Hand-over after the visit to the flying-club dealer.

Their pilots fly freestyle through video goggles and want a 3.5 inch quadcopter, delivered built up but without propellers, pack or straps. Expect about 1,000 a year. It is a middle-priced product: cost matters, but so does repair in the field.

What they ask for:
- No wider than 180 mm without propellers, and no heavier than 220 g as delivered.
- It carries the pack and a small action camera, 130 g together. Each propeller gives 4.5 N at full throttle, in bursts of ten seconds.
- Pilots crash. A broken arm must come out by undoing one frame screw, without opening the deck and without soldering.
- The flying camera tilts from 0 to 40 degrees up, is set by hand and stays put. Its lens must not be the first thing to hit the ground.
- Flown outdoors in dry weather.

What it must fit:
- Propellers of 88.9 mm, with room for 91.4 mm; 3 mm bore, M3 nut.
- Motors on four M2 screws on a 12 mm circle, so that pilots can change them.
- Control boards on the 20 x 20 mm M3 pattern, and also on 25.5 x 25.5 mm M2. The video transmitter is 29 mm square and 10.5 mm high, with a 2 mm plug clamp on top.
- A 20 mm wide camera with two M2 holes a side, 6.4 mm apart.
- The action camera's mount, on a seat sloping 20 degrees, with one M3 cross screw.
- A four-cell pack, 14.8 V, 850 mAh, 95 g, with an XT60 plug, held by two straps up to 20 mm wide and 1.5 mm thick.
- One 5.8 GHz video antenna and the receiver's 2.4 GHz dipole, both clear of the propellers.

We are a small machining and moulding shop that also makes its own circuit boards. We cannot cut carbon laminate, nor glass laminate thicker than a circuit board, and we do not print soft plastics.

# The design

**What flight and crashes ask**

Four propellers at 4.5 N lift 18 N. The craft is allowed 220 g; with the 130 g load and about 15 g of propellers and straps, it flies at 365 g, or 3.6 N. That is five times its weight in thrust, enough for freestyle. The frame therefore sees small flight loads and large, unpredictable crash loads. I size it for thrust and make the arms easy to replace.

**Propellers beside the body**

The propellers sit 21.3 mm above the floor, between the lower deck at 11 mm and the top plate at 33 mm. Their discs must pass beside the body. I put the motors on a 168 mm diagonal, 136 mm apart across and 99 mm fore and aft.

A square layout on the same diagonal would be simpler. It puts each motor 59.4 mm from the centreline, so a 91.4 mm disc comes in to 13.7 mm. The nose there is about 14.5 mm to a side, and the disc would cut it. In the wide layout the disc stays 22.3 mm out. Front and rear discs still pass each other by 7.3 mm, and the frame is 162 mm over the arm tips.

**An arm that leaves with one screw**

A one-piece cross has fewer parts, but one broken arm means stripping every board. Two screws an arm hold it straight, but break the one-screw rule. I use four loose arms between a front plate and a rear plate, each with one M3 screw from below into a press nut. A central key stops it from turning: its four pockets take the pointed roots with 0.05 mm of play. The pockets widen outward, so an arm slides out along its length.

The key is two 1 mm plates with 3 mm of foam between them. The centre screw squeezes the foam to 2 mm. A solid key would have to match the arms' thickness exactly, or it would take the clamping force from them or rattle. With foam, the arms alone set the gap.

Carbon is the obvious arm material, but we cannot cut it. Phenolic laminate routes well. The arm is 4 mm thick, 8.4 mm wide at its neck and about 11.9 mm at the lock screw. Thrust gives 4.5 N x 58.8 mm / 23 mm³ = 11 MPa across that screw hole. Doubled at the hole's edge, that is still under a quarter of the laminate's roughly 100 MPa; fatigue is to be tested. A knock of 18 N at the motor, doubled likewise, gives about 90 MPa, near the limit of such laminate. This is the frame's main weakness.

**Turning a propeller at 4.5 N**

The ideal power for 4.5 N through an 88.9 mm disc is 77 W. If the propeller is 55% efficient, it needs 140 W. At 36,000 rpm that is 0.037 N m. A winding of 3,650 rpm/V gives 0.0026 N m per ampere: 0.026 N m at its 10 A rating and 0.047 N m at its 18 A peak. Full throttle takes about 14 A, so it is for bursts.

The wound stator is bought, which spares us a winding line. We turn the base, bell, flux ring and shaft. Two 3 x 6 x 2.5 mm ball bearings carry the shaft. Thrust pulls the rotor upward, and a washer under the lower bearing passes it, through a small O-ring and the bearing, to a shoulder in the base. The bell is pressed on the shaft, whose seat is ground to 3.018 mm. Twelve magnets stand in pockets milled in the bell, which space them without a jig.

**A nose that is also structure**

Side plates and standoffs could hold the camera, but they add many small parts and leave the lens bare. I mould one cage in PA6. Its two posts carry the front of the top plate; two turned aluminium standoffs carry the rear. On flat ground the ribs above and below the camera's window touch before the lens. At zero tilt, the tightest case, the lens's upper edge is then still about 1 mm clear.

The camera hangs between two soft TPU inserts. Its lower screws are the pivot, and the upper ones run in arc slots whose ends stop the tilt at 0 and 40 degrees. Tightened, the screws squeeze the inserts against the camera and hold the angle.

The other holders are TPU too, and moulded, since we do not print it. That asks for draft and a clear parting on each.

**What sets the deck height**

The transmitter stands on 5 mm spacers, because the 2.8 mm power leads run beneath it. With its 10.5 mm body and 2 mm clamp it takes 17.5 mm. The strap holder hangs 4 mm below the top plate. A 22 mm deck leaves 0.5 mm between them.

The pack lies on a 3 mm rubber pad, above the 1.65 mm screw heads. The straps run under the top plate.

**Current, boards and leads**

One four-channel speed controller sits under the flight controller, both on silicone grommets. Separate controllers on the arms would be exposed, and would have to be moved with every broken arm. The single board is 36 x 42.4 mm without its battery tabs, and just under 1 mm from the cage's posts.

Full throttle draws about 58 A through the XT60, which bears 60 A for a minute. Ten seconds at the motors' 72 A peak heat it (72/60)² x 10/60 = 0.24 times as much. Two 12 AWG leads are tied to the rear plate's tail, so a tug does not reach the solder. Three 22 AWG leads lie on each arm under cloth tape. The camera's coaxial cable has a loop of slack for the tilt. The deck stays open at the sides, as the speed controller needs the air of flight.

**Assembly and field repair**

The front plate stands on its five lock screws, which guide key, arms and rear deck into place. Motors follow, then the speed controller with its leads soldered, flight controller, transmitter, rear standoffs and antenna. The nose is built on the bench and screwed on from below. The top deck closes it.

To change an arm, the pilot cuts the tape, takes out four motor screws and one lock screw, and slides the arm out. The motor stays on its leads.

**Check against the brief**

- Width: met, 162 mm against 180.
- Mass: 190 g by estimate against 220; to be confirmed on the scales.
- Load of 130 g: met on thrust, 18 N against 3.3 N of weight at the estimated mass.
- Thrust of 4.5 N: the motor's peak torque covers it; to be tested with propellers.
- Ten-second bursts: to be tested. The speed controller loses an estimated 10 W at 40 A and bears that for only seconds in still air; at 58 A it loses about 20 W. Its heating, and that of the windings at 14 A against 10 A rated, must be worked out first.
- Propeller room: met at rest, but the dipole's clip is only about 1 mm from a 91.4 mm disc; whether flexing arms and blades keep that gap is to be tested.
- Arm change: met, with one frame screw and no soldering.
- Camera tilt: range met; its hold in flight and in a crash, once the TPU has crept, is to be tested.
- Lens protection: met on flat ground, but by only about 1 mm at zero tilt; a stone or twig can still reach the lens. The brow rib must stand out further.
- Motor, board, camera, mount, strap and antenna fits: met, with the brief's hole patterns, a 20 degree seat and 2 mm gaps for 1.5 mm straps.
- Propeller bore and nut: met by the shaft's M3 end.
- Pack fit: its size is not given; ask for it and compare it with the 30 x 73 mm pad.
- Dry weather: met; the boards are open, so rain is excluded.
- Price: not costed. The cage's mould needs three slides, a lot of tool for 1,000 a year; it must be quoted before release.

Two weak spots follow from the laminate. Arms will break in hard landings. They also resonate near 110 Hz by estimate (7 N/mm under 15 g), which may limit how sharply the gyro can be tuned. Carbon arms bought in to the same outline would cure both, at a higher price. Both stay open until the dealer has been asked and answers.

design.py (build123d, millimetres) builds the pieces and their assembly, and ends with product, the parts list, where each made piece names the folder of its shop programs. Its other words: bodies: what moves as one, the first standing still; joins: how the copies of a body hold; joints: a tree, each at 0 in the pose drawn; holds_by: the pair that keeps a setting, or hand, or load; flexible: thin and springy; stops: copies that meet at the end of a range; cables: drawn only; order: each copy with the way it comes from, and how far; show: about six seconds of the product at work; yearly: how many are made in a year; spec: the ratings, loads, sizes and flows of such a product; drives: what moves each axis; tools: tool points with their payload; balances: it walks, flies, swims or balances; tolerances: datums, sizes and fits that matter, by piece. Part 1 of 2:

FILE: design.py
"""3.5 inch freestyle FPV quadcopter with the standard nose cage. The nose points to -y."""
import functools
from math import cos, radians, sin, tan

from build123d import *


# ---- Levels and axes
LOCK_HEAD = 3  # the robot stands on the heads of its five lock screws
PLATE_T, ARM_T, DECK = 2, 4, 22
Z_FRONT = LOCK_HEAD
Z_ARM = Z_FRONT + PLATE_T
Z_REAR = Z_ARM + ARM_T
Z_DECK = Z_REAR + PLATE_T
Z_TOP = Z_DECK + DECK
Z_PAD = Z_TOP + PLATE_T
DIAGONAL, DIAGONAL_ANGLE = 168, 36
ARM_ANGLE, ARM_REACH = 35, 58.8  # from the lock screw to the motor's axis
MOTOR_X, MOTOR_Y = DIAGONAL / 2 * cos(radians(DIAGONAL_ANGLE)), DIAGONAL / 2 * sin(radians(DIAGONAL_ANGLE))
LOCK_X, LOCK_Y = MOTOR_X - ARM_REACH * cos(radians(ARM_ANGLE)), MOTOR_Y - ARM_REACH * sin(radians(ARM_ANGLE))
CORNERS = [(1, -1), (-1, -1), (-1, 1), (1, 1)]
ROTORS = ["front left", "front right", "rear right", "rear left"]
LOCKS = [(sx * LOCK_X, sy * LOCK_Y) for sx, sy in CORNERS] + [(0, 0)]
M2_CLEAR, M3_CLEAR = 2.2, 3.2

# ---- Plates. An outline is a list of corners (x, y, radius); these give the half at +x
POST_X, POST_Y, STANDOFF_Y = 12, -26.5, 57.2
POSTS = [(POST_X, POST_Y), (-POST_X, POST_Y)]
STANDOFFS = [(POST_X, STANDOFF_Y), (-POST_X, STANDOFF_Y)]
NOSE_HOLES = [(0, -70), (10.7, -68), (-10.7, -68)]
NOSE_Y, NOSE_HALF, NOSE_BOW, NOSE_R, NOSE_CORNER = -74, 15, 4.8, 30, 3.5
FRONT_HALF = [(0, NOSE_Y - 1.5, NOSE_R), (NOSE_HALF, NOSE_Y - 1.5 + NOSE_BOW, NOSE_CORNER), (NOSE_HALF, -30.5, 20), (26.2, -15.7, 5),
              (15.8, 0, 14), (26.2, 15.7, 4.4), (21.3, 21.8, 4.4), (0, 12, 30)]
FRONT_SLOT = [(3.8, -36, 2.5), (2.8, -48, 2.5), (5.5, -51.5, 2), (8.6, -49, 2.5), (9.8, -35.2, 2), (7.4, -33, 2)]
FRONT_WINDOWS = [[(0, -51.8, 2), (6.2, -63.6, 2.5)], [(0, -30.2, 2), (6.6, -21.5, 2), (5.5, -16.5, 2)]]
REAR_HALF = [(0, -18.5, 30), (22, -21.9, 5), (26.8, -15.5, 5), (16, 0, 14), (26.8, 15.5, 5), (22, 21.6, 4), (17, 24, 6), (17, 52, 20), (15.5, 63.5, 4),
             (6, 64.5, 4), (0, 59.5, 4)]  # front edge
REAR_SIDE_WINDOW = [(11, 33.5, 2), (11, 44.5, 2), (7, 44.5, 2), (3.5, 39, 2), (7, 33.5, 2)]
REAR_WINDOWS = [[(0, 43, 1.5), (5.4, 53.5, 1.5)], [(0, 35, 1.5), (-5.4, 24.5, 1.5)]]  # the front one
TIE_X, TIE_Y, TIE_SLOT = 4.5, 57.3, (2.4, 4)  # slots for the power lead's tie
STACK_PITCH, WIDE_PITCH, VTX_Y = 20, 25.5, 39  # the standard 20 x 20 and 25.5 x 25.5 board patterns
PRESS_NUT_D, PRESS_NUT_H, PRESS_NUT_SHANK, PRESS_NUT_GRIP = 5.3, 1.8, 4.2, 1.6
M3_SINK, M2_SINK, SUNK = 6.8, 4.8, 0.2  # the heads of DIN 7991 M3 and DIN 965 M2, with their rims, lie so far under the face
TOP_HALF = [(14, -31, 2), (17.1, -28, 3), (17.1, -23, 4), (16.2, -20, 4), (16.2, 13, 6), (17.4, 17, 4), (17.4, 21, 4), (16.2, 25, 6), (16.2, 60, 3), (13.5, 63.2, 3)]
STRAP_SCREWS = [(0, -26.5), (0, 14.5), (0, 53)]

# ---- Arm, along +x with the motor's axis at the origin, and the key that locks the four roots
ARM_ROOT = [(-78.6, 0, 1.2), (-75.4, 3.6, 3), (-ARM_REACH, 6.1, 20)]
ARM_WAIST, ARM_WAIST_X = 4.2, -38
ARM_HALF = ARM_ROOT + [(ARM_WAIST_X, ARM_WAIST, 60), (-10.5, ARM_WAIST, 5), (-5, 8.6, 3.6), (0.3, 6.2, 6), (8.9, 9.9, 1.9), (11, 7, 1.9), (9.1, 4.9, 1.3),
                       (9.1, 2.4, 1.3), (13, 1.8, 1.75)]
MOTOR_CIRCLE, MOTOR_RELIEF = 12, 5.5  # four M2 on the standard 12 mm circle
KEY_T, KEY_PLAY, KEY_BEVEL, KEY_FOAM_T = 1, 0.05, 0.4, 3
KEY_TAB, KEY_LENGTH, KEY_WING, KEY_WAIST = 5.7, 13, 13.1, 11.9

# ---- Tape on the arms: x along the arm, half width and height over the arm's top, where each lap begins
TAPE_T, TAPE_LAP = 0.6, 0.15
TAPE_ROWS = [(-53, 6.4, 1.6), (-46, 5.7, 2), (-38, 5.1, 2.1), (-29, 5, 2.2), (-20, 5, 2.4), (-11, 5.1, 2.4)]
LEAD_D, LEAD_PITCH, LEAD_EXIT = 1.5, 1.55, -38  # 22 AWG, for 200 C

# ---- Motor 1604.5, 3650 rpm/V, from the arm's top face
BASE_T, BASE_LOBES = 2, [(3.8, 0, 5.6), (10.5, 10.5, 1.9)]
TUBE_D, TUBE_FOOT_D, TUBE_BORE, TUBE_TOP = 7.6, 8.4, 5, 8.4
BEARING_BORE, BEARING_D, BEARING_W, BEARING_SPLIT, BEARING_BALL = 3, 6, 2.5, 4.1, 1
BEARING_SEAT = BEARING_D + 0.03  # a slip fit, set with retaining compound
STATOR_D, STATOR_Z, STATOR_H, TEETH, POLES, AIR_GAP = 16, 4.6, 4.5, 9, 12, 0.15
YOKE_R, TOOTH_W, SHOE_R, SHOE_GAP = 4.6, 1.6, 7.4, 1.3
COIL_R, COIL_LAYER, COIL_BUILD = 4.8, 0.6, [0.55, 0.75, 0.85, 0.7]
MAGNET_T, MAGNET_H, MAGNET_ARC, RING_T, BOND = 0.5, 5, 22, 1, 0.02  # the flux ring carries the magnets' flux at 1.6 T
MAGNET_R = STATOR_D / 2 + AIR_GAP
RING_R = MAGNET_R + MAGNET_T + BOND
BELL_BORE = 2 * (RING_R + RING_T + BOND)
BELL_Z, BELL_FLOOR, BELL_RIM, BELL_TOP = 4, 9, 11, 12.3  # the floor is the hub's face and the flux ring's shoulder
HUB_D, COIL_ROOM_D, BELL_CEILING, SLOT_FLOOR, LEAD_IN = 7, 16.6, 10.6, 10.3, 0.15  # the ceiling clears the coils by 0.65
MAGNET_TOP, MAGNET_PLAY, POCKET_X, POCKET_R = 9.6, 0.05, (6.4, 9.55), 0.76  # pockets in the floor space the magnets and stop them endwise
PUTTY_ARC, PUTTY_T = 45, 0.4
BELL_D, BELL_END_D, BELL_SEAT_D, BELL_CROWN_R = 20.9, 20.3, 7, 24
BELL_SLOTS, BELL_SLOT = 15, [(1.5, 0, 0.55), (6.4, -1, 6), (13.5, 0, 0.6), (6.4, 1, 6)]
DIMPLES, DIMPLE_R, DIMPLE_BALL, DIMPLE_DEPTH = 5, 2.6, 2, 0.25
RING_H = BELL_FLOOR - BELL_Z
SHAFT_D, SHAFT_PRESS, SHAFT_COLLAR_D, SHAFT_TOP = 3, 0.018, 3.9, 22.3  # M3 end for a propeller of 3 mm bore
JOURNAL_D = BEARING_BORE - 0.01  # slides in the bore of the standard MR63 bearing, 2.992 to 3
SHAFT_TAP, SHAFT_DRILL, SHAFT_RELIEF = 4.4, 5.2, (2.3, 1)
WASHER_D, WASHER_T, EDGE = 4, 0.5, 0.2
CUSHION_CORD, SHAFT_END = 0.5, -0.38  # the washer seats on the shaft's end and squeezes an O-ring by a quarter, which takes up the bearings' end float

# ---- Nose cage
CAGE_ROWS = [(Z_ARM, NOSE_Y, 14.9), (13, -73.6, 14.75), (22, -72, 14.55), (30, -69, 14.4), (40, -62.4, 14.2)]  # z, front, half width
CAGE_BACK, CAGE_FLARE, CAGE_DRAFT = -31.3, 0.42, 0.8
ROOF_FRONT, ROOF_SLOPE, ROOF_FLAT, SHOULDER = (-62, 38.6), 5.5, 10.5, 5
ROOM_ROWS, ROOM_BOW = [(Z_ARM - 1, -64.5, 12.4), (25, -64.2, 12.11), (33.3, -60.5, 12)], (8.5, 2.7)  # the front wall is hollowed for the camera between the inserts
WINDOW_HALF, WINDOW_Z, WINDOW_R, WINDOW_BACK, WINDOW_BLEND = 10.1, (11.3, 35.6), (7.5, 8.5), -58, 1.2
BUMPER_ROWS, BUMPER_BACK = [(Z_FRONT, 1.3), (3.6, 1.8), (Z_ARM, 1.9), (6.6, 1.75), (7.4, 1.1), (7.8, -0.3)], -65  # z, how far it stands out
BROW = [(0, 37.4, 0), (5, 37.3, -4), (9, 36.6, -17), (12, 35.2, -32), (13.9, 33.8, -40)]  # x, z, slope
CHIN = [(0, 10.3, 0), (5, 10.4, 4), (9, 11, 15), (12, 12.2, 30), (13.7, 13.4, 40)]
RIB_OUT, RIB_IN, RIB_TIP, RIB_ROOT = 2.1, 3.5, 1.15, 1.5
SEAT_FRONT, SEAT_ANGLE, SEAT_LENGTH, SEAT_HALF = (-57.3, 45.8), 20, 17, 11.4  # seat of the action camera's mount
SEAT_FOOT, SEAT_BLEND, SEAT_POCKET, SEAT_BOLT = 35, 1.2, (15, 11, -49.7), (-50, 38.7)
POST_INNER, POST_LAND = 7.7, 0.2
POST_OUTLINE = [(POST_INNER, -33, 0), (14.8, -33, 0), (16.9, -29, 3), (16.9, -22, 3.5), (POST_INNER, -22, 3.8)]
ROOM_BACK, SHUT_OFF = -30, 4  # the opening between the posts, at their tops, and the lean of faces where a mould's halves shut on each other
POST_DRAFT, POST_CORE_D = 0.3, (3.8, 3.2)
INSERT_D, INSERT_L, INSERT_SHORT = 4, 6, 4  # heat-set M3 inserts are drawn at the size of their hole, without the knurl that melts into it
SEAT_CORES = [[(Z_TOP, 9.5, -60.2, -53.6), (42, 9.1, -56.4, -54.2)], [(Z_TOP, 9.5, -46.4, -43), (37.4, 9.3, -46.1, -43.4)]]  # z, half width, from y, to y
SILL_POCKETS, SILL_POCKET_D, SILL_POCKET_H = [(5.4, -69.8), (-5.4, -69.8)], 3.4, 3.8
HEAD_SEAT_X, SCALLOP_X = 13.6, 13.4  # the camera screws bear on the soft inserts, which stand proud in a scallop of the wall

# ---- Camera, 20 x 20 with two M2 a side, about its lower screws
PIVOT_Y, PIVOT_Z, CAMERA_SCREWS = -58.2, 16.8, 6.4
TILT, TILT_MAX = 13, 40
CAMERA_W, CAMERA_R, CAMERA_BACK, CAMERA_FACE, CAMERA_NECK, CAMERA_FRONT = 20, 6, 8.5, 3.2, 8.5, 11.2
BARREL_D, GLASS_D, GLASS_RISE = 16.6, 14.6, 0.8
CAMERA_SEAM = 0.15
# The soft insert's spigot, with x from the pivot to the middle of the arc slot; its flange lies inside the cage
SPIGOT_OUTLINE, SPIGOT_GRIP = [(-2.7, -2.7, 2), (9.1, -4.9, 2.5), (9.1, 4.9, 2.5), (-2.7, 2.7, 2)], 0.1
CAMERA_PAD_T, CAMERA_PAD_RIM, CAMERA_PAD_LEAD = 2.1, 1, 0.6

# ---- Top deck, antennas and their holders
STANDOFF_D, STANDOFF_TAP = 5, 7.5
PAD_T, PAD_HALF = 3, [(0, -22.5, 2), (3.5, -25.5, 2), (6.5, -25.5, 2), (9.5, -23, 3), (14.3, -23.3, 1), (14.3, 13, 3), (15, 16, 3), (15, 46.5, 2), (9, 47.5, 3)]
PAD_DIMPLE, PAD_PITCH, PAD_ROWS, PAD_FIRST, PAD_HOLE = 1.5, (3.9, 2.6), 26, -20.4, 3  # the die punches the dimples through
STRAP_BAR_W, STRAP_BAR_T, STRAP_GAP, STRAP_PILOT = 6.5, 2, 2, 1.6
ANTENNA_LEAN, ANTENNA_Y, ANTENNA_Z = 21, 62.7, 22  # where its axis leaves the holder's underside
STEM_D, STEM_L, STEM_END, HEAD_D, HEAD_L, NECK_D, NECK_L = 3.6, 42, 3.5, 16, 16.7, 5.6, 4.6
CAP_NOTCH, CAP_NOTCH_ANGLE = (1.6, 5.5), 46
SLEEVE_D, SLEEVE_L, HOLDER_RING_D, HOLDER_WEB, HOLDER_WEB_H = 6.6, 18.8, 7.6, (-5.2, -2.7), 9
SOFT_GRIP, SOFT_LEAD, COAX_HOLE = 0.15, 0.4, 2.8  # the hole passes the U.FL plug
DIPOLE_AT, DIPOLE_LEAN, DIPOLE_HALF = (19.3, -36.5, 23.4), 23, 24.8
WHISKER_D, TIP_D, TIP_L, BALUN_D, BALUN_L, STUB_D, STUB_L = 1.5, 2.9, 8, 3, 9, 2.8, 8.6
CLIP_FOOT = 4.3  # from the dipole's axis to the cage's wall
CLIP_ROWS = [(-CLIP_FOOT, -2.6, 3.5, -8.6, 3), (-2.5, -3.2, 3.6, -8.5, 4.1), (0, -3.8, 3.7, -8.4, 4.5), (2.4, -1.6, 3.5, -7.2, 4), (3.3, -0.6, 3.2, -6, 3)]  # height; across, from and to; along, from and to
CLIP_SCREW, CLIP_TAB_W, CLIP_TAB_T = (2.8, -11), 4.8, 1.4
CLIP_HOLE, CLIP_WALL, CLIP_BARB, CLIP_NOSE = 5, 2.9, 0.45, 1.4  # two barbed fingers, backed by the dipole's stub, hold the clip's upper end in the cage's wall

# ---- Electronics
NUT_M3_H, GROMMET_D, GROMMET_NECK, GROMMET_LIP, BOARD_T = 2.4, 5.8, 4, 2, 1.6
GROMMET_H = 2 * GROMMET_LIP + BOARD_T
Z_STACK = Z_DECK + NUT_M3_H
Z_ESC = Z_STACK + GROMMET_LIP
Z_FC = Z_ESC + GROMMET_H
ESC_SIZE, FC_SIZE, BOARD_R = (36, 42.4), (30, 33), 2
PHASE_X, PHASE_Y, PHASE_HOLE = [7.8, 11.5, 15.2], 19.5, 1.2  # solder pads of the speed controller
POWER_X, POWER_Y, POWER_PAD, POWER_HOLE = 3.1, 19.8, (3.8, 4.7), 2.4  # its two battery tabs, with a slot between them
TAB_HALF = [(5.8, ESC_SIZE[1] / 2, 0.6), (5.8, 22.7, 0.8), (0.6, 22.7, 0.6), (0.6, 17.2, 0.55)]
ESC_HALF = [(ESC_SIZE[0] / 2, -ESC_SIZE[1] / 2, BOARD_R), (ESC_SIZE[0] / 2, ESC_SIZE[1] / 2, BOARD_R), *TAB_HALF]
FC_HALF = [(FC_SIZE[0] / 2, -FC_SIZE[1] / 2, BOARD_R), (FC_SIZE[0] / 2, FC_SIZE[1] / 2, BOARD_R)]
ESC_SOCKET_Y, FC_SOCKET_Y, SOCKET_MOUTH, RX_PADS, RX_PAD_PITCH = -17.8, 13.2, 2.6, (-10.2, -15), 1.5
CAPACITOR_PITCH = 5
VTX_W, VTX_H, VTX_SPACER, VTX_FINS = 29, 10.5, 5, 7
Z_VTX = Z_DECK + VTX_SPACER
CAPACITOR_D, CAPACITOR_L, CAPACITOR_Y = 10, 16, -25
RECEIVER_SIZE, RECEIVER_AT = (3, 10.5, 18), (-36.7, 18)
RECEIVER_SOCKET, RECEIVER_SOCKET_Z = (4.3, 2.9, 6), 2  # JST SH, four ways
PLUG_SIZE, PLUG_PIN, PLUG_PITCH, PLUG_CUP, SHEATH_L = (15.5, 16, 8.1), 3.5, 7.2, 4, 7  # XT60H
PLUG_Y, POWER_D = 94, 2.8  # 12 AWG, PTFE
PACK_VOLTS, RATED_AMPS, PEAK_AMPS = 14.8, 10, 18  # the currents are each motor's

BASED = (Align.CENTER, Align.CENTER, Align.MIN)
HANGING = (Align.CENTER, Align.CENTER, Align.MAX)


# ---- Sketch helpers
def outline(corners):
    with BuildSketch() as shape:
        with BuildLine():
            FilletPolyline(*[c[:2] for c in corners], radius=[c[2] for c in corners], close=True)
        make_face()
    return shape.sketch


def both_sides(half):
    return half + flipped([c for c in half if c[0]])


def flipped(corners):
    return [(-x, y, r) for x, y, r in reversed(corners)]


def drawn_in(corners, by):
    """An anticlockwise outline with every side moved inward."""
    points = [Vector(x, y) for x, y, _ in corners]
    inward = [Vector(a.Y - b.Y, b.X - a.X).normalized() for a, b in zip(points, points[1:] + points[:1])]
    moved = [p + (m + n) * (by / (1 + m.dot(n))) for p, m, n in zip(points, inward[-1:] + inward, inward)]
    return [(p.X, p.Y, c[2]) for p, c in zip(moved, corners)]


def grown(corners, by):
    return [(x, y, r + by) for x, y, r in drawn_in(corners, -by)]


def turned(x, y, angle):
    return x * cos(radians(angle)) - y * sin(radians(angle)), x * sin(radians(angle)) + y * cos(radians(angle))


def square(pitch, y=0):
    return [(sx * pitch / 2, y + sy * pitch / 2) for sx, sy in CORNERS]


def box_corners(x0, x1, y0, y1, r):
    return [(x0, y0, r), (x1, y0, r), (x1, y1, r), (x0, y1, r)]


MOTOR_HOLES = [turned(MOTOR_CIRCLE / 2, 0, 45 + 90 * k) for k in range(4)]
FRONT_CUTOUTS = [FRONT_SLOT, flipped(FRONT_SLOT), *map(both_sides, FRONT_WINDOWS)]
REAR_CUTOUTS = [REAR_SIDE_WINDOW, flipped(REAR_SIDE_WINDOW), *map(both_sides, REAR_WINDOWS),
                *(box_corners(x - TIE_SLOT[0] / 2, x + TIE_SLOT[0] / 2, TIE_Y - TIE_SLOT[1] / 2, TIE_Y + TIE_SLOT[1] / 2, 1.1) for x in (TIE_X, -TIE_X))]
VTX_HOLES = square(WIDE_PITCH, VTX_Y) + square(STACK_PITCH, VTX_Y)
STACK_PATTERNS = [(STACK_PITCH, M3_CLEAR, M3_SINK), (WIDE_PITCH, M2_CLEAR, M2_SINK)]
ARM_OUTLINE = ARM_HALF + [(x, -y, r) for x, y, r in reversed(ARM_HALF[1:])]
BASE_OUTLINE = [(*turned(x, y, 90 * k), r) for k in range(4) for x, y, r in BASE_LOBES]
MAGNET_POCKET = [(x, side * (x * tan(radians(MAGNET_ARC / 2)) + MAGNET_PLAY), POCKET_R) for side in (-1, 1) for x in POCKET_X[::-side]]


def key_outline():
    """A cross whose four pockets follow the arms' roots."""
    def root(k, side):
        x, y, r = ARM_ROOT[k]
        dx, dy = turned(x - KEY_PLAY, side * (y + KEY_PLAY * bool(y)), ARM_ANGLE)
        return MOTOR_X + dx, MOTOR_Y + dy, r + KEY_PLAY

    def flank(side, x):
        (x0, y0, _), (x1, y1, _) = root(1, side), root(2, side)
        return x, y0 + (y1 - y0) * (x - x0) / (x1 - x0), 1

    quarter = [flank(-1, KEY_WING), root(1, -1), root(0, 0), root(1, 1), flank(1, KEY_TAB), (KEY_TAB, KEY_LENGTH, 1.8)]
    return both_sides([(x, -y, r) for x, y, r in reversed(quarter)] + [(KEY_WAIST, 0, 10)] + quarter)


def make_front_plate():
    with BuildPart() as plate:
        extrude(outline(both_sides(FRONT_HALF)), PLATE_T)
        for window in FRONT_CUTOUTS:
            extrude(outline(window), PLATE_T, mode=Mode.SUBTRACT)
        with Locations(*LOCKS, *POSTS, *NOSE_HOLES):
            Hole(M3_CLEAR / 2)
    return plate.part


def make_rear_plate():
    with BuildPart() as plate:
        extrude(outline(both_sides(REAR_HALF)), PLATE_T)
        for window in REAR_CUTOUTS:
            extrude(outline(window), PLATE_T, mode=Mode.SUBTRACT)
        with Locations(*LOCKS):
            Hole(PRESS_NUT_SHANK / 2)
        with Locations(*STANDOFFS):
            Hole(M3_CLEAR / 2)
        with Locations(*VTX_HOLES):
            Hole(M2_CLEAR / 2)
        for pitch, hole, sink in STACK_PATTERNS:  # sunk from below, flush over the arms
            with Locations(*[Location((x, y, 0), (180, 0, 0)) for x, y in square(pitch)]):
                CounterSinkHole(hole / 2, sink / 2, counter_sink_angle=90)
    return plate.part


def make_top_plate():
    with BuildPart() as plate:
        extrude(outline(both_sides(TOP_HALF)), PLATE_T)
        with Locations(*POSTS, *STANDOFFS):
            Hole(M3_CLEAR / 2)
        with Locations(*[(x, y, PLATE_T) for x, y in STRAP_SCREWS]):
            CounterSinkHole(M2_CLEAR / 2, M2_SINK / 2, counter_sink_angle=90)
    return plate.part


def make_arm():
    with BuildPart() as arm:
        extrude(outline(ARM_OUTLINE), ARM_T)
        with Locations((-ARM_REACH, 0)):
            Hole(M3_CLEAR / 2)
        with Locations(*MOTOR_HOLES):
            Hole(M2_CLEAR / 2)
        Hole(MOTOR_RELIEF / 2)  # room for the rotor's retaining screw
    return arm.part


def make_key_plate():
    with BuildPart() as key:
        extrude(outline(key_outline()), KEY_T)
        chamfer(key.edges().group_by(Axis.Z)[-1], KEY_BEVEL)  # toward the foam: it leads the key in between the arms' roots
        Hole(M3_CLEAR / 2)
    return key.part


def make_key_spring():
    """Foam at its free thickness: the centre screw squeezes it by a third between the key plates."""
    with BuildPart() as foam:
        extrude(outline(key_outline()), KEY_FOAM_T)
        Hole(M3_CLEAR / 2)
    return foam.part


# ---- Nose cage
def nose_outline(front, half, back, flare=0.0):
    wider = max(half - NOSE_HALF, 0)
    return outline(both_sides([(0, front - 1.5, NOSE_R), (half, front - 1.5 + NOSE_BOW + 0.7 * wider, NOSE_CORNER + wider), (half + flare, back, 0)]))


def cage_back(z):
    return CAGE_BACK + (Z_TOP - z) * tan(radians(CAGE_DRAFT))


def cage_front(x, z):
    (z0, y0, _), (z1, y1, _) = next(pair for pair in zip(CAGE_ROWS, CAGE_ROWS[1:]) if z <= pair[1][0])
    return y0 + (y1 - y0) * (z - z0) / (z1 - z0) + x * x / (2 * NOSE_R)


def rib_sections(path):
    section = outline([(-RIB_OUT, -RIB_TIP, 0.9), (RIB_IN, -RIB_ROOT, 0), (RIB_IN, RIB_ROOT, 0), (-RIB_OUT, RIB_TIP, 0.9)])
    stations = [(-x, z, -slope) for x, z, slope in path[:0:-1]] + path
    return [Plane((x, cage_front(x, z), z), (0, 1, 0), (cos(radians(slope)), 0, sin(radians(slope)))) * section for x, z, slope in stations]


@functools.cache
def cage_seat():
    """Seat for the action camera's mount."""
    y, z = SEAT_FRONT
    dy, dz = turned(SEAT_LENGTH, 0, -SEAT_ANGLE)
    with BuildPart() as seat:
        with BuildSketch(Plane.YZ):
            Polygon((y - (z - SEAT_FOOT) * tan(radians(SEAT_ANGLE)), SEAT_FOOT), (y + dy + 0.3, SEAT_FOOT), (y + dy, z + dz), (y, z), align=None)
        extrude(amount=SEAT_HALF + 0.25, both=True)
        draft(seat.faces().filter_by(Axis.X), Plane.XY.offset(SEAT_FOOT), 1.5)
        fillet([e for e in seat.edges() if abs(e.tangent_at().Z) > 0.5], 1.5)
        chamfer(seat.faces().sort_by(Axis.Z)[-1].edges(), 0.4)
    return seat.part


@functools.cache
def cage_skin():
    with BuildPart() as skin:
        loft([Plane.XY.offset(z) * nose_outline(front, half, cage_back(z), CAGE_FLARE) for z, front, half in CAGE_ROWS])
        start = NOSE_Y - 4
        roof = ROOF_FRONT[1] + (ROOF_FRONT[0] - start) * tan(radians(ROOF_SLOPE))
        with BuildSketch(Plane.XZ.offset(-start)):
            with BuildLine():
                Line((0, roof), (ROOF_FLAT, roof))
                TangentArc((ROOF_FLAT, roof), (ROOF_FLAT + SHOULDER, roof - SHOULDER), tangent=(1, 0))
                Polyline((ROOF_FLAT + SHOULDER, roof - SHOULDER), (ROOF_FLAT + SHOULDER, 0), (0, 0))
                mirror(about=Plane.YZ)
            make_face()
        extrude(amount=60, dir=(0, cos(radians(ROOF_SLOPE)), -sin(radians(ROOF_SLOPE))), mode=Mode.INTERSECT)
        add(cage_seat())
        fillet(skin.edges(Select.NEW), SEAT_BLEND)
        add(cage_window(), mode=Mode.SUBTRACT)
        fillet(skin.edges(Select.NEW), WINDOW_BLEND)
        # brow and chin ribs, bumper and the two posts
        loft(rib_sections(BROW))
        loft(rib_sections(CHIN))
        loft([Plane.XY.offset(z) * nose_outline(NOSE_Y - out, NOSE_HALF + out, BUMPER_BACK + out / 2) for z, out in BUMPER_ROWS], ruled=True)
        for corners in (POST_OUTLINE, flipped(POST_OUTLINE)):
            loft([Plane.XY.offset(Z_ARM) * outline(corners), Plane.XY.offset(Z_TOP) * outline(drawn_in(corners, POST_DRAFT))])
    return skin.part


@functools.cache
def cage_room():
    def back(z, half):
        """Along a post's front, and over its bevelled corner to the opening."""
        wall, y = cage_back(z) + 0.15, ROOM_BACK + (Z_TOP - z) * tan(radians(SHUT_OFF))
        x = POST_INNER + POST_LAND + POST_DRAFT * (z - Z_ARM) / (Z_TOP - Z_ARM)
        return [(half, wall, 0.6), (x + y - wall, wall, 1.5), (x, y, 0)]

    with BuildPart() as room:
        loft([Plane.XY.offset(z) * outline(both_sides([(0, front - ROOM_BOW[1], 14), (ROOM_BOW[0], front, 4), (half, front, 0), *back(z, half)]))
              for z, front, half in ROOM_ROWS], ruled=True)
        for rows in SEAT_CORES:
            loft([Plane.XY.offset(z) * outline(box_corners(-half, half, y0, y1, 1)) for z, half, y0, y1 in rows])
    return room.part


@functools.cache
def cage_window():
    def section(y):
        grow = (WINDOW_BACK - y) * tan(radians(CAGE_DRAFT))
        half, low, high = WINDOW_HALF - 0.1 + grow, WINDOW_Z[0] + 0.1 - grow, WINDOW_Z[1] + grow
        return Plane.XZ.offset(-y) * outline(both_sides([(half, low, WINDOW_R[0] + grow), (half, high, WINDOW_R[1] + grow)]))

    with BuildPart() as window:
        loft([section(WINDOW_BACK), section(NOSE_Y - 6)])
    return window.part


def clip_screw_place():
    y, z = turned(*CLIP_SCREW, -DIPOLE_LEAN)
    return DIPOLE_AT[1] + y, DIPOLE_AT[2] + z


def spigot_plane(side, x):
    return Plane((side * x, PIVOT_Y, PIVOT_Z), (0, sin(radians(TILT_MAX / 2)), cos(radians(TILT_MAX / 2))), (side, 0, 0))


def make_nose_cage():
    with BuildPart() as cage:
        add(cage_skin())
        add(cage_room(), mode=Mode.SUBTRACT)
        add(cage_window(), mode=Mode.SUBTRACT)
        # the bumper hangs over the front plate's nose
        extrude(Plane.XY.offset(Z_ARM) * nose_outline(NOSE_Y - 0.1, NOSE_HALF + 0.1, BUMPER_BACK + 5), -PLATE_T - 1, mode=Mode.SUBTRACT)
        # pocket and cross bolt for the action camera's mount
        with BuildSketch(Plane.XY.offset(SEAT_FRONT[1])):
            with Locations((0, SEAT_POCKET[2])):
                RectangleRounded(*SEAT_POCKET[:2], 1.2)
        extrude(amount=Z_TOP - SEAT_FRONT[1], taper=1, mode=Mode.SUBTRACT)
        with Locations(Location((SEAT_HALF, *SEAT_BOLT), (0, 90, 0))):
            CounterSinkHole(M3_CLEAR / 2, M3_SINK / 2, SEAT_HALF, 90)
        with Locations(Location((-SEAT_HALF - 5, *SEAT_BOLT), (0, 90, 0))):
            Cylinder(INSERT_D / 2, SEAT_HALF, align=BASED, mode=Mode.SUBTRACT)
        # holes for the inserts; the posts are cored right through and the sill from below
        with Locations(*[(x, y, Z_ARM) for x, y in NOSE_HOLES]):
            Cylinder(INSERT_D / 2, INSERT_L + 1, align=BASED, mode=Mode.SUBTRACT)
        with Locations(*[Location((x, y, z), (flip, 0, 0)) for x, y in POSTS for z, flip in ((Z_ARM, 0), (Z_TOP, 180))]):
            Cone(INSERT_D / 2 + 0.04, INSERT_D / 2 - 0.04, INSERT_L + 0.5, align=BASED, mode=Mode.SUBTRACT)
            Cone(POST_CORE_D[0] / 2, POST_CORE_D[1] / 2, (Z_TOP - Z_ARM) / 2, align=BASED, mode=Mode.SUBTRACT)
        with Locations(*[(x, y, Z_ARM) for x, y in SILL_POCKETS]):
            Cone(SILL_POCKET_D / 2, SILL_POCKET_D / 2 - 0.15, SILL_POCKET_H, align=BASED, mode=Mode.SUBTRACT)
        # a window in each wall for the camera's soft insert, with a scallop round it
        for side in (1, -1):
            loft([spigot_plane(side, x) * outline(grown(SPIGOT_OUTLINE, by)) for x, by in ((CAMERA_W / 2, 0), (SCALLOP_X, 0), (SCALLOP_X + 2, 2))], ruled=True, mode=Mode.SUBTRACT)
        # holes for the dipole clip's fingers, between which the feed passes, and for its screw
        with BuildSketch(Plane.YZ):
            with Locations(DIPOLE_AT[1:]):
                Circle(CLIP_HOLE / 2)
            with Locations(clip_screw_place()):
                Circle(M2_CLEAR / 2)
        extrude(amount=NOSE_HALF + 1, mode=Mode.SUBTRACT)
    return cage.part


# ---- Soft pieces. The holders are moulded with draft, as the shop prints no TPU
def make_camera_insert():
    """The camera slides in between the two flanges, and its screws squeeze the inserts against its sides. The arc slot's ends stop the tilt."""
    with BuildPart() as insert:
        extrude(outline(grown(SPIGOT_OUTLINE, CAMERA_PAD_RIM)), CAMERA_PAD_T)
        chamfer(insert.edges().group_by(Axis.Z)[0], CAMERA_PAD_LEAD)
        extrude(outline(grown(SPIGOT_OUTLINE, SPIGOT_GRIP)).moved(Pos(0, 0, CAMERA_PAD_T)), HEAD_SEAT_X - CAMERA_W / 2 - CAMERA_PAD_T)
        chamfer(insert.edges().group_by(Axis.Z)[-1], EDGE)
        Hole(M2_CLEAR / 2)
        with BuildSketch():
            SlotArc(Edge.make_circle(CAMERA_SCREWS, Plane.XY, -TILT_MAX / 2, TILT_MAX / 2), M2_CLEAR)
        extrude(amount=HEAD_SEAT_X, mode=Mode.SUBTRACT)
    return insert.part


SLEEVE_PLACE = Rot(-ANTENNA_LEAN, 0, 0)
HOLDER_RINGS = [(x, y - ANTENNA_Y) for x, y in STANDOFFS]


def make_antenna_holder():
    """The origin lies where the antenna's axis leaves the underside."""
    with BuildPart() as holder:
        with Locations(SLEEVE_PLACE * Pos(0, 0, -3)):
            Cylinder(SLEEVE_D / 2, SLEEVE_L + 3, align=BASED)
        split(bisect_by=Plane.XY)
        with BuildSketch():
            with Locations(*HOLDER_RINGS):
                Circle(HOLDER_RING_D / 2)
        extrude(amount=Z_TOP - ANTENNA_Z, taper=0.8)
        extrude(outline(box_corners(-POST_X, POST_X, *HOLDER_WEB, 0)), HOLDER_WEB_H, taper=1)
        loft([Plane.XY.offset(h) * outline(box_corners(-half, half, sum(HOLDER_WEB) / 2, h * tan(radians(ANTENNA_LEAN)) - 1, 0))
              for h, half in ((0, 1.5), (HOLDER_WEB_H, 1.3))])  # gusset
        with Locations(*[Location(at, (180, 0, 0)) for at in HOLDER_RINGS]):
            CounterSinkHole((STANDOFF_D - SOFT_GRIP) / 2, STANDOFF_D / 2 + SOFT_LEAD, counter_sink_angle=90)
        with BuildSketch(SLEEVE_PLACE * Plane.XZ):  # the bore tapers from the stem's size at its mouth to a floor that stops the stem
            Polygon((0, -2), (COAX_HOLE / 2, -2), (COAX_HOLE / 2, STEM_END), ((STEM_D - SOFT_GRIP) / 2, STEM_END), (STEM_D / 2, SLEEVE_L - SOFT_LEAD),
                    (STEM_D / 2 + SOFT_LEAD, SLEEVE_L), (0, SLEEVE_L), align=None)
        revolve(axis=Axis.Z.located(SLEEVE_PLACE), mode=Mode.SUBTRACT)
    return holder.part


def make_dipole_clip():
    """The dipole lies along y; the channel opens toward the cage's wall, at -z."""
    with BuildPart() as clip:
        loft([Plane.XY.offset(h) * outline(box_corners(x0, x1, y0, y1, 1.8)) for h, x0, x1, y0, y1 in CLIP_ROWS], ruled=True)
        with BuildSketch(Plane.XY.offset(-CLIP_FOOT)):
            SlotCenterPoint(Vector(CLIP_SCREW) + Vector(-1, 2.2), CLIP_SCREW, CLIP_TAB_W)
        extrude(amount=CLIP_TAB_T)
        with BuildSketch(Plane.XZ.shift_origin((0, 0, -CLIP_FOOT))):
            stem = CLIP_HOLE / 2 - 0.05
            Polygon((0, 0), (0, -CLIP_WALL - CLIP_NOSE), (stem - 0.3, -CLIP_WALL - CLIP_NOSE), (stem + CLIP_BARB, -CLIP_WALL), (stem, -CLIP_WALL), (stem, 0), align=None)
        revolve(axis=Axis.Z)
        tips = -CLIP_FOOT - CLIP_WALL - CLIP_NOSE
        for width, start, end in ((BALUN_D - SOFT_GRIP, -BALUN_L / 2, BALUN_L), (WHISKER_D, CLIP_ROWS[0][3] - 0.1, 0)):
            with BuildSketch(Plane.XZ.offset(-start)):
                Circle(width / 2)
                Polygon((-width / 2, 0), (-width / 2 - 0.08, tips), (width / 2 + 0.08, tips), (width / 2, 0), align=None)
            extrude(amount=start - end, mode=Mode.SUBTRACT)
        with Locations(CLIP_SCREW):
            Hole(M2_CLEAR / 2)
    return clip.part


def make_strap_holder():
    """Hangs under the top plate; a battery strap runs through each of its two gaps."""
    with BuildPart() as holder:
        with BuildSketch():
            SlotCenterPoint((0, (STRAP_SCREWS[0][1] + STRAP_SCREWS[-1][1]) / 2), STRAP_SCREWS[-1], STRAP_BAR_W)
        extrude(amount=STRAP_BAR_T, taper=1)
        with BuildSketch(Plane.XY.offset(STRAP_BAR_T)):
            with Locations(*STRAP_SCREWS):
                Circle(STRAP_BAR_W / 2 - 0.4)
        extrude(amount=STRAP_GAP, taper=3)
        with Locations(*STRAP_SCREWS):
            Hole(STRAP_PILOT / 2)
    return holder.part


def pad_dimples():
    spots = [((k - 3 + row % 2 / 2) * PAD_PITCH[0], PAD_FIRST + row * PAD_PITCH[1]) for row in range(PAD_ROWS) for k in range(7 - row % 2)]
    return [(x, y) for x, y in spots if (Vector(x, y) - Vector(STRAP_SCREWS[1])).length > PAD_HOLE / 2 + 1.5 * PAD_DIMPLE and (x, y) != (0, PAD_FIRST)]


def make_battery_pad():
    with BuildPart() as pad:
        extrude(outline(both_sides(PAD_HALF)), PAD_T)
        with Locations(*pad_dimples()):
            Hole(PAD_DIMPLE / 2)
        with Locations(STRAP_SCREWS[1]):
            Hole(PAD_HOLE / 2)
    return pad.part


def make_standoff():
    with BuildPart() as standoff:
        Cylinder(STANDOFF_D / 2, DECK, align=BASED)
        chamfer(standoff.edges().filter_by(GeomType.CIRCLE), EDGE)
        Hole(2.5 / 2)
        with Locations(Pos(0, 0, DECK), Rot(180, 0, 0)):
            Hole(3 / 2, STANDOFF_TAP)
    return standoff.part


# ---- Motor
def make_motor_base():
    with BuildPart() as base:
        extrude(outline(BASE_OUTLINE), BASE_T)
        Cylinder(TUBE_FOOT_D / 2, STATOR_Z, align=BASED)
        Cylinder(TUBE_D / 2, TUBE_TOP, align=BASED)
        chamfer(base.edges().group_by(Axis.Z)[-1], EDGE)
        with Locations(Pos(0, 0, TUBE_TOP), Rot(180, 0, 0)):
            CounterBoreHole(TUBE_BORE / 2, BEARING_SEAT / 2, BEARING_W)
        chamfer([e for e in base.edges().filter_by(GeomType.CIRCLE) if abs(e.radius - BEARING_SEAT / 2) < 0.01 and not 0.1 < e.arc_center.Z < TUBE_TOP - 0.1], EDGE)
        with Locations(*MOTOR_HOLES):
            Hole(2 / 2)
    return base.part


def make_bell():
    with BuildPart() as bell:
        with BuildSketch(Plane.XZ):
            with BuildLine():
                Polyline((BELL_SEAT_D / 2, BELL_TOP), (SHAFT_D / 2, BELL_TOP), (SHAFT_D / 2, BELL_FLOOR + LEAD_IN), (SHAFT_D / 2 + LEAD_IN, BELL_FLOOR), (BELL_BORE / 2, BELL_FLOOR),
                         (BELL_BORE / 2, BELL_Z + LEAD_IN), (BELL_BORE / 2 + LEAD_IN, BELL_Z), (BELL_END_D / 2, BELL_Z))
                ThreePointArc((BELL_END_D / 2, BELL_Z), (BELL_D / 2, (BELL_Z + BELL_RIM) / 2), (BELL_END_D / 2, BELL_RIM))
                RadiusArc((BELL_END_D / 2, BELL_RIM), (BELL_SEAT_D / 2, BELL_TOP), -BELL_CROWN_R)
            make_face()
        revolve(axis=Axis.Z)
        with BuildSketch(Plane.XY.offset(BELL_FLOOR)):  # room over the coils, round the hub
            Circle(COIL_ROOM_D / 2)
            Circle(HUB_D / 2, mode=Mode.SUBTRACT)
        extrude(amount=BELL_CEILING - BELL_FLOOR, mode=Mode.SUBTRACT)
        with BuildSketch(Plane.XY.offset(BELL_FLOOR)):  # the magnets' pockets
            with PolarLocations(0, POLES):
                add(outline(MAGNET_POCKET))
        extrude(amount=MAGNET_TOP - BELL_FLOOR, mode=Mode.SUBTRACT)
        with BuildSketch(Plane.XY.offset(SLOT_FLOOR)):
            with PolarLocations(0, BELL_SLOTS):
                add(outline(BELL_SLOT))
        extrude(amount=BELL_TOP - SLOT_FLOOR + 1, mode=Mode.SUBTRACT)
        with Locations((0, 0, BELL_TOP + DIMPLE_BALL / 2 - DIMPLE_DEPTH)):  # grip for the propeller's hub
            with PolarLocations(DIMPLE_R, DIMPLES, 180 / BELL_SLOTS):
                Sphere(DIMPLE_BALL / 2, mode=Mode.SUBTRACT)
    return bell.part


def make_flux_ring():
    with BuildPart() as ring:
        Cylinder(RING_R + RING_T, RING_H, align=BASED)
        Hole(RING_R)
    return ring.part


def make_shaft():
    journal, seat, relief = JOURNAL_D / 2, (SHAFT_D + SHAFT_PRESS) / 2, SHAFT_RELIEF[0] / 2
    with BuildPart() as shaft:
        with BuildSketch(Plane.XZ):
            Polygon((0, SHAFT_END), (journal - 0.1, SHAFT_END), (journal, SHAFT_END + 0.1), (journal, TUBE_TOP), (SHAFT_COLLAR_D / 2, TUBE_TOP), (SHAFT_COLLAR_D / 2, BELL_FLOOR),
                    (seat, BELL_FLOOR), (seat, BELL_TOP - 0.1), (journal - 0.05, BELL_TOP), (relief, BELL_TOP), (relief, BELL_TOP + SHAFT_RELIEF[1]),
                    (SHAFT_D / 2, BELL_TOP + SHAFT_RELIEF[1]), (SHAFT_D / 2, SHAFT_TOP - 0.4), (SHAFT_D / 2 - 0.4, SHAFT_TOP), (0, SHAFT_TOP), align=None)
        revolve(axis=Axis.Z)
        with Locations(Location((0, 0, SHAFT_END), (180, 0, 0))):
            CounterBoreHole(1.6 / 2, 2 / 2, SHAFT_TAP, SHAFT_DRILL)
    return shaft.part


def make_magnet():
    with BuildPart() as magnet:
        with BuildSketch(Plane.XZ):
            with Locations((MAGNET_R, 0)):
                Rectangle(MAGNET_T, MAGNET_H, align=(Align.MIN, Align.MAX))
        revolve(axis=Axis.Z, revolution_arc=MAGNET_ARC)
        chamfer(magnet.edges().filter_by(Axis.Z), 0.1)
    return magnet.part


def make_balance_putty():
    """Lies in the corner between the flux ring and the magnets' ends."""
    with BuildPart() as putty:
        with BuildSketch(Plane.XZ):
            with Locations((RING_R, 0)):
                Rectangle(PUTTY_T, MAGNET_TOP - MAGNET_H - BELL_Z, align=(Align.MAX, Align.MIN))
        revolve(axis=Axis.Z, revolution_arc=PUTTY_ARC)
    return putty.part


def make_stator_core():
    with BuildPart() as core:
        with BuildSketch():
            Circle(STATOR_D / 2)
            Circle(SHOE_R, mode=Mode.SUBTRACT)
            with PolarLocations(SHOE_R, TEETH, 180 / TEETH):
                Rectangle(2, SHOE_GAP, mode=Mode.SUBTRACT)
            with PolarLocations((YOKE_R + SHOE_R) / 2, TEETH):
                Rectangle(SHOE_R - YOKE_R + 0.6, TOOTH_W)
            Circle(YOKE_R)
            Circle(TUBE_D / 2 + BOND, mode=Mode.SUBTRACT)
        extrude(amount=STATOR_H)
    return core.part


def make_stator_winding():
    with BuildPart() as winding:
        for layer, build in enumerate(COIL_BUILD):
            planes = [Plane(Rot(0, 0, 360 / TEETH * k) * Plane.YZ.offset(COIL_R + layer * COIL_LAYER).location) for k in range(TEETH)]
            with BuildSketch(*planes):
                with Locations((0, STATOR_H / 2)):
                    RectangleRounded(TOOTH_W + 2 * build, STATOR_H + 2 * build, build + 0.3)
                    Rectangle(TOOTH_W, STATOR_H, mode=Mode.SUBTRACT)
            extrude(amount=COIL_LAYER)
        with BuildSketch(Plane.XY.offset(-0.3)):  # the wires from coil to coil
            Circle(COIL_R + 1.5)
            Circle(COIL_R + 0.8, mode=Mode.SUBTRACT)
        extrude(amount=-0.7)
    return winding.part

def make_bearing_inner():
    with BuildPart() as ring:
        Cylinder(SHAFT_COLLAR_D / 2 + 0.05, BEARING_W, align=BASED)
        Hole(BEARING_BORE / 2)
        with Locations((0, 0, BEARING_W / 2)):  # raceway
            Torus((BEARING_BORE + BEARING_D) / 4, BEARING_BALL / 2 + 0.03, mode=Mode.SUBTRACT)
    return ring.part


def make_bearing_outer():
    with BuildPart() as ring:
        Cylinder(BEARING_D / 2, BEARING_W, align=BASED)
        with Locations(Pos(0, 0, BEARING_W), Rot(180, 0, 0)):  # the shields lie below the faces
            CounterBoreHole(BEARING_SPLIT / 2 - 0.02, TUBE_BORE / 2 + 0.1, 0.2)
        with Locations((0, 0, BEARING_W / 2)):  # the row of balls
            Torus((BEARING_BORE + BEARING_D) / 4, BEARING_BALL / 2)
    return ring.part


# ---- Bought units
def make_sleeve(bore, d, h, align=BASED):
    with BuildPart() as sleeve:
        Cylinder(d / 2, h, align=align)
        Hole(bore / 2)
    return sleeve.part


def make_rotor_cushion():
    with BuildPart() as ring:
        Torus((SHAFT_D + CUSHION_CORD) / 2, CUSHION_CORD / 2)
    return ring.part


def make_camera():
    """Looks along -y; the origin lies on the axis of its lower screws."""
    def across(f):
        return Plane.XZ.offset(f).shift_origin((0, -f, CAMERA_SCREWS / 2))

    with BuildPart() as camera:
        with BuildSketch(across(-CAMERA_BACK)):
            RectangleRounded(CAMERA_W, CAMERA_W, CAMERA_R)
        extrude(amount=CAMERA_BACK + CAMERA_FACE)
        chamfer(camera.faces().sort_by(Axis.Y)[-1].edges(), 0.8)
        loft([across(CAMERA_FACE) * outline(box_corners(-CAMERA_W / 2, CAMERA_W / 2, -CAMERA_W / 2, CAMERA_W / 2, CAMERA_R)),
              across(CAMERA_NECK) * outline(box_corners(-BARREL_D / 2, BARREL_D / 2, -BARREL_D / 2, BARREL_D / 2, BARREL_D / 2 - 0.5))])
        with BuildSketch(across(CAMERA_NECK)):
            Circle(BARREL_D / 2 - 0.05)
        extrude(amount=CAMERA_FRONT - CAMERA_NECK)
        fillet(camera.faces().sort_by(Axis.Y)[0].edges(), 0.6)
        with BuildSketch(across(CAMERA_FRONT)):
            Circle(GLASS_D / 2)
        extrude(amount=-1, mode=Mode.SUBTRACT)
        with BuildSketch(Plane.XY.offset(CAMERA_SCREWS / 2)):  # seam of the cowl
            Polygon((BARREL_D / 2 - CAMERA_SEAM, -CAMERA_NECK), (BARREL_D / 2 - CAMERA_SEAM, CAMERA_SEAM - CAMERA_FRONT), (0, CAMERA_SEAM - CAMERA_FRONT), (0, -CAMERA_FRONT),
                    (CAMERA_W / 2, -CAMERA_FRONT), (CAMERA_W / 2, -CAMERA_FACE), (CAMERA_W / 2 - CAMERA_SEAM, -CAMERA_FACE), align=None)
            mirror(about=Plane.YZ)
        extrude(amount=CAMERA_SEAM / 2, both=True, mode=Mode.SUBTRACT)
        with Locations(*[Location((side * CAMERA_W / 2, 0, z), (0, side * 90, 0)) for side in (1, -1) for z in (0, CAMERA_SCREWS)]):
            Hole(2 / 2, 3.5)
    return camera.part


def make_camera_lens():
    with BuildPart() as lens:
        with BuildSketch(Plane.XZ):
            with BuildLine():
                Polyline((0, 0.4 + GLASS_RISE), (0, 0), (GLASS_D / 2, 0), (GLASS_D / 2, 0.4))
                TangentArc((0, 0.4 + GLASS_RISE), (GLASS_D / 2, 0.4), tangent=(1, 0))
            make_face()
        revolve(axis=Axis.Z)
    return lens.part


def make_video_antenna():
    head = STEM_L + NECK_L
    with BuildPart() as antenna:
        revolve(Plane.XZ * outline([(0, STEM_END, 0), (STEM_D / 2, STEM_END, 0.15), (STEM_D / 2, STEM_L, 0), (NECK_D / 2, STEM_L, 0.2), (NECK_D / 2 + 0.2, head - 2, 1.8), (HEAD_D / 2 + 0.2, head - 0.6, 1),
                                    (HEAD_D / 2 - 0.3, head + HEAD_L, 1.2), (0, head + HEAD_L, 0)]), Axis.Z)
        with Locations((0, 0, head + 0.8)):  # seam of the cap
            Torus(HEAD_D / 2 + 0.2, 0.15, mode=Mode.SUBTRACT)
        with BuildSketch(Plane.XZ.rotated((0, 0, CAP_NOTCH_ANGLE)).offset(HEAD_D / 2 - 0.6)):  # notch in the cap's rim
            with Locations((0, head + HEAD_L)):
                SlotOverall(2 * CAP_NOTCH[1], CAP_NOTCH[0], rotation=90)
        extrude(amount=1, mode=Mode.SUBTRACT)
    return antenna.part


def make_dipole():
    with BuildPart() as dipole:
        revolve(outline([(0, 0, 0), (BALUN_D / 2, 0, 0), (BALUN_D / 2, BALUN_L / 2, 0.4), (WHISKER_D / 2, BALUN_L / 2, 0), (WHISKER_D / 2, DIPOLE_HALF - TIP_L, 0),
                         (TIP_D / 2, DIPOLE_HALF - TIP_L, 0.5), (TIP_D / 2, DIPOLE_HALF, 1.35), (0, DIPOLE_HALF, 0)]), Axis.Y)
        mirror(about=Plane.XZ)
        Cylinder(STUB_D / 2, STUB_L, align=HANGING)
    return dipole.part


def make_arm_wrap():
    """Cloth tape wound in laps round the arm and the three leads on it."""
    def section(x, half, rise):
        return Plane.YZ.offset(x) * outline(both_sides([(half, -TAPE_T, 1), (half, ARM_T + 0.6, 1.2), (3, ARM_T + rise, 3)]))

    with BuildPart() as wrap:
        for (x0, half0, rise0), (x1, half1, rise1) in zip(TAPE_ROWS, TAPE_ROWS[1:]):
            loft([section(x0, half0, rise0), section(x1, half1 + TAPE_LAP, rise1 + TAPE_LAP)])
        extrude(outline(ARM_OUTLINE), ARM_T, mode=Mode.SUBTRACT)
        way = [(0, ARM_T), (LEAD_EXIT - 10, ARM_T), (LEAD_EXIT - 10, ARM_T + 4), (LEAD_EXIT - 3, ARM_T + 4), (LEAD_EXIT, ARM_T + LEAD_D + 0.2), (0, ARM_T + LEAD_D + 0.2)]
        with BuildSketch(Plane.XZ):  # the leads' way, which opens between the last laps
            Polygon(*way, align=None)
        extrude(amount=1.5 * LEAD_PITCH + 0.1, both=True, mode=Mode.SUBTRACT)
    return wrap.part


def make_board(half):
    with BuildPart() as board:
        extrude(outline(both_sides(half)), BOARD_T)
        with Locations(*square(STACK_PITCH)):
            Hole(GROMMET_NECK / 2)
    return board.part


def make_speed_controller():
    with BuildPart() as board:
        add(make_board(ESC_HALF))
        with Locations(*[(sx * x, sy * PHASE_Y) for x in PHASE_X for sx, sy in CORNERS]):
            Hole(PHASE_HOLE / 2)
        with Locations((POWER_X, POWER_Y), (-POWER_X, POWER_Y)):
            Hole(POWER_HOLE / 2)
    return board.part


def make_flight_controller():
    return make_board(FC_HALF)


def make_grommet():
    with BuildPart() as grommet:
        with Locations((0, 0, 0), (0, 0, GROMMET_LIP + BOARD_T)):
            Cylinder(GROMMET_D / 2, GROMMET_LIP, align=BASED)
        fillet(grommet.edges().filter_by(GeomType.CIRCLE), 0.4)
        Cylinder(GROMMET_NECK / 2, GROMMET_H, align=BASED)
        Hole(3 / 2)
    return grommet.part


def make_video_transmitter():
    with BuildPart() as case:
        with BuildSketch():
            RectangleRounded(VTX_W, VTX_W, 3)
        extrude(amount=VTX_H)
        with Locations((0, 2, VTX_H)):  # cooling fins
            with GridLocations(2, 0, VTX_FINS, 1):
                Box(1, VTX_W - 8, 1.2, align=HANGING, mode=Mode.SUBTRACT)
        with Locations((0, -VTX_W / 2, VTX_H - 2.6)):  # six-way socket
            Box(7.2, 2, 2.4, mode=Mode.SUBTRACT)
        with Locations((-4.5, 2.5 - VTX_W / 2, VTX_H)):  # clamp over the camera's plug
            Box(5, 3.5, 2, align=BASED)
        with Locations(Location((0, VTX_W / 2, 2), (-90, 0, 0))):  # antenna socket
            Cylinder(1.1, 0.8, align=BASED)
        with Locations(*square(STACK_PITCH)):
            Hole(M2_CLEAR / 2)
    return case.part


def make_receiver():
    with BuildPart() as receiver:
        Box(*RECEIVER_SIZE, align=(Align.MIN, Align.CENTER, Align.CENTER))
        fillet(receiver.edges().filter_by(Axis.Z), 0.8)
        with Locations((RECEIVER_SIZE[0], 0, RECEIVER_SOCKET_Z)):
            Box(*RECEIVER_SOCKET, align=(Align.MIN, Align.CENTER, Align.CENTER))
    return receiver.part


def make_capacitor():
    with BuildPart() as can:
        Cylinder(CAPACITOR_D / 2, CAPACITOR_L, align=BASED)
        fillet(can.edges().filter_by(GeomType.CIRCLE), 0.6)
        with Locations((0, 0, 2)):
            Torus(CAPACITOR_D / 2 + 0.3, 0.6, mode=Mode.SUBTRACT)
    return can.part


def plug_outline():
    """The standard XT60 key: plus is the pin at the square end (+x, the red lead), minus the one at the bevelled end."""
    w, _, h = PLUG_SIZE
    return [(w / 2, 0, 0.5), (w / 2, h, 0.5), (2.6 - w / 2, h, 0.5), (-w / 2, h - 2.6, 0.5), (-w / 2, 2.6, 0.5), (2.6 - w / 2, 0, 0.5)]


PLUG_PINS = [(side * PLUG_PITCH / 2, PLUG_SIZE[2] / 2) for side in (1, -1)]


def make_battery_plug():
    """XT60: a keyed shroud round two pins, whose solder cups stand out behind."""
    length = PLUG_SIZE[1]
    with BuildPart() as plug:
        extrude(Plane.XZ * outline(plug_outline()), -length)
        extrude(Plane.XZ.offset(-length) * outline(drawn_in(plug_outline(), 0.8)), length / 2, mode=Mode.SUBTRACT)
        with BuildSketch(Plane.XZ.offset(PLUG_CUP)):
            with Locations(*PLUG_PINS):
                Circle(PLUG_PIN / 2)
        extrude(amount=1 - length - PLUG_CUP)
    return plug.part


def make_plug_sheath():
    """The plug's own rear cover, with a cell for each solder cup; its catches are left out."""
    with BuildPart() as sheath:
        extrude(Plane.XZ * outline(plug_outline()), SHEATH_L)
        chamfer(sheath.edges().group_by(Axis.Y)[0], 0.4)
        with Locations(Plane.XZ.rotated((0, 0, 180))):
            with Locations(*PLUG_PINS):
                CounterBoreHole(POWER_D / 2 + 0.2, PLUG_PIN / 2 + 0.8, SHEATH_L - 1.2)
    return sheath.part


def make_cable_tie():
    """Drawn tight round the rear plate's tail and the two power leads."""
    half, high, t = TIE_X - TIE_SLOT[0] / 2, PLATE_T + POWER_D + 0.1, 1
    with BuildPart() as tie:
        extrude(Plane.XZ * outline(box_corners(-half - t, half + t, -t, high + t, 1.2)), 1.25, both=True)
        with Locations((0, 0, -t / 2)):
            Box(4.6, 4.4, 3, align=HANGING)
        extrude(Plane.XZ * outline(box_corners(-half, half, 0, high, 0)), 3, both=True, mode=Mode.SUBTRACT)
    return tie.part


# ---- Fasteners: the origin lies on the face that bears on the work, or on the top of a sunk head
def make_screw(d, length, head, head_d, head_h, key):
    r, top = head_d / 2, 0 if head == "sunk" else head_h
    crown = {"cap": [(d / 2, 0, 0), (r, 0, 0), (r, top, d / 10)], "sunk": [(d / 2, -head_h, 0), (r, r - d / 2 - head_h, 0), (r, 0, 0)],
             "button": [(d / 2, 0, 0), (r, 0, 0), (r, 0.45 * top, 0.25 * d), (0.6 * r, top, 0.25 * d)]}[head]
    with BuildPart() as screw:
        revolve(Plane.XZ * outline([(0, -length, 0), (0.38 * d, -length, 0), (d / 2, 0.12 * d - length, 0), *crown, (0, top, 0)]), Axis.Z)
        with BuildSketch(Plane.XY.offset(top)):
            RegularPolygon(key / 2, 6, major_radius=False)
        extrude(amount=-0.55 * head_h, mode=Mode.SUBTRACT)
    return screw.part


def make_nut(d, flats, h, collar=0.0):
    with BuildPart() as nut:
        with BuildSketch():
            RegularPolygon(flats / 2, 6, major_radius=False)
        extrude(amount=h)
        revolve(Plane.XZ * outline([(0, 0, 0), (flats / 2, 0, 0), (flats / 2 + h * 0.85, h / 2, 0), (flats / 2, h, 0), (0, h, 0)]), Axis.Z, mode=Mode.INTERSECT)
        if collar:
            Cylinder(0.47 * flats, h + collar, align=BASED)
            fillet(nut.edges().group_by(Axis.Z)[-1], 0.4)
        Hole(d / 2)
    return nut.part


def make_press_nut():
    with BuildPart() as nut:
        Cylinder(PRESS_NUT_D / 2, PRESS_NUT_H, align=BASED)
        chamfer(nut.edges().group_by(Axis.Z)[-1], 0.25)
        Cylinder(PRESS_NUT_SHANK / 2 + 0.02, PRESS_NUT_GRIP, align=HANGING)
        Hole(3 / 2)
    return nut.part


# ---- Places
def up(x, y, z):
    return Location((x, y, z), (180, 0, 0))  # a screw that goes in from below


ARMS = [Location((sx * MOTOR_X, sy * MOTOR_Y, Z_ARM), sy * (90 - sx * (90 - ARM_ANGLE))) for sx, sy in CORNERS]
MOTORS = [arm * Pos(0, 0, ARM_T) for arm in ARMS]
CAMERA_PLACE = Location((0, PIVOT_Y, PIVOT_Z), (-TILT, 0, 0))
ANTENNA_PLACE = Pos(0, ANTENNA_Y, ANTENNA_Z) * SLEEVE_PLACE
DIPOLE_PLACE = Plane(DIPOLE_AT, (0, cos(radians(DIPOLE_LEAN)), -sin(radians(DIPOLE_LEAN))), (1, 0, 0)).location
BEARING_LEVELS = (0, TUBE_TOP - BEARING_W)


def wall_inside(z):
    return ROOM_ROWS[0][2] - (z - ROOM_ROWS[0][0]) * tan(radians(CAGE_DRAFT))


RECEIVER_PLACE = Location((-wall_inside(RECEIVER_AT[1]), *RECEIVER_AT), (0, CAGE_DRAFT, 0))

if __name__ == "__main__":
    arm, wrap, key_plate, standoff, camera_insert, grommet = make_arm(), make_arm_wrap(), make_key_plate(), make_standoff(), make_camera_insert(), make_grommet()
    base, bell, flux_ring, shaft, magnet, putty = make_motor_base(), make_bell(), make_flux_ring(), make_shaft(), make_magnet(), make_balance_putty()
    core, winding, inner, outer, press_nut = make_stator_core(), make_stator_winding(), make_bearing_inner(), make_bearing_outer(), make_press_nut()
    cushion, washer, spacer = make_rotor_cushion(), make_sleeve(2, WASHER_D, WASHER_T), make_sleeve(M2_CLEAR, 4, VTX_SPACER)
    insert, short_insert = (make_sleeve(3, INSERT_D, length, HANGING) for length in (INSERT_L, INSERT_SHORT))
    lock_screw, frame_screw = make_screw(3, 10, "cap", 5.5, LOCK_HEAD, 2.5), make_screw(3, 8, "button", 5.7, 1.65, 2)
    stack_screw, seat_screw = (make_screw(3, length, "sunk", 6, 1.7, 2) for length in (20, 22))
    motor_screw, strap_screw = make_screw(2, 7, "button", 4, 1.6, 1.3), make_screw(2, 6, "sunk", 3.8, 1.2, 1.3)
    rotor_screw, camera_screw, vtx_screw = (make_screw(2, length, "cap", 3.8, 2, 1.5) for length in (4, 6, 20))
    stack_nut, stack_lock_nut, small_nut, small_lock_nut = make_nut(3, 5.5, NUT_M3_H), make_nut(3, 5.5, NUT_M3_H, 1.6), make_nut(2, 4, 1.6), make_nut(2, 4, 1.6, 0.6)
    assembly = Compound(children=[
        Pos(0, 0, Z_FRONT) * make_front_plate(),  # Front plate-1
        Pos(0, 0, Z_REAR) * make_rear_plate(),  # Rear plate-1
        Pos(0, 0, Z_TOP) * make_top_plate(),  # Top plate-1
        *[place * arm for place in ARMS],  # Arm
        *[place * wrap for place in ARMS],  # Arm wrap
        *[place * key_plate for place in (Pos(0, 0, Z_ARM), up(0, 0, Z_REAR))],  # Key plate
        Pos(0, 0, Z_ARM + (ARM_T - KEY_FOAM_T) / 2) * make_key_spring(),  # Key spring-1
        *[Pos(x, y, Z_DECK) * press_nut for x, y in LOCKS],  # Press nut
        *[up(x, y, Z_FRONT) * lock_screw for x, y in LOCKS],  # Lock screw
        Pos(0, 0, 0) * make_nose_cage(),  # Nose cage-1
        *[up(x, y, Z_ARM) * insert for x, y in NOSE_HOLES + POSTS],  # Cage insert
        *[Pos(x, y, Z_TOP) * insert for x, y in POSTS],  # Cage insert
        Location((-SEAT_HALF, *SEAT_BOLT), (0, -90, 0)) * short_insert,  # Seat insert-1
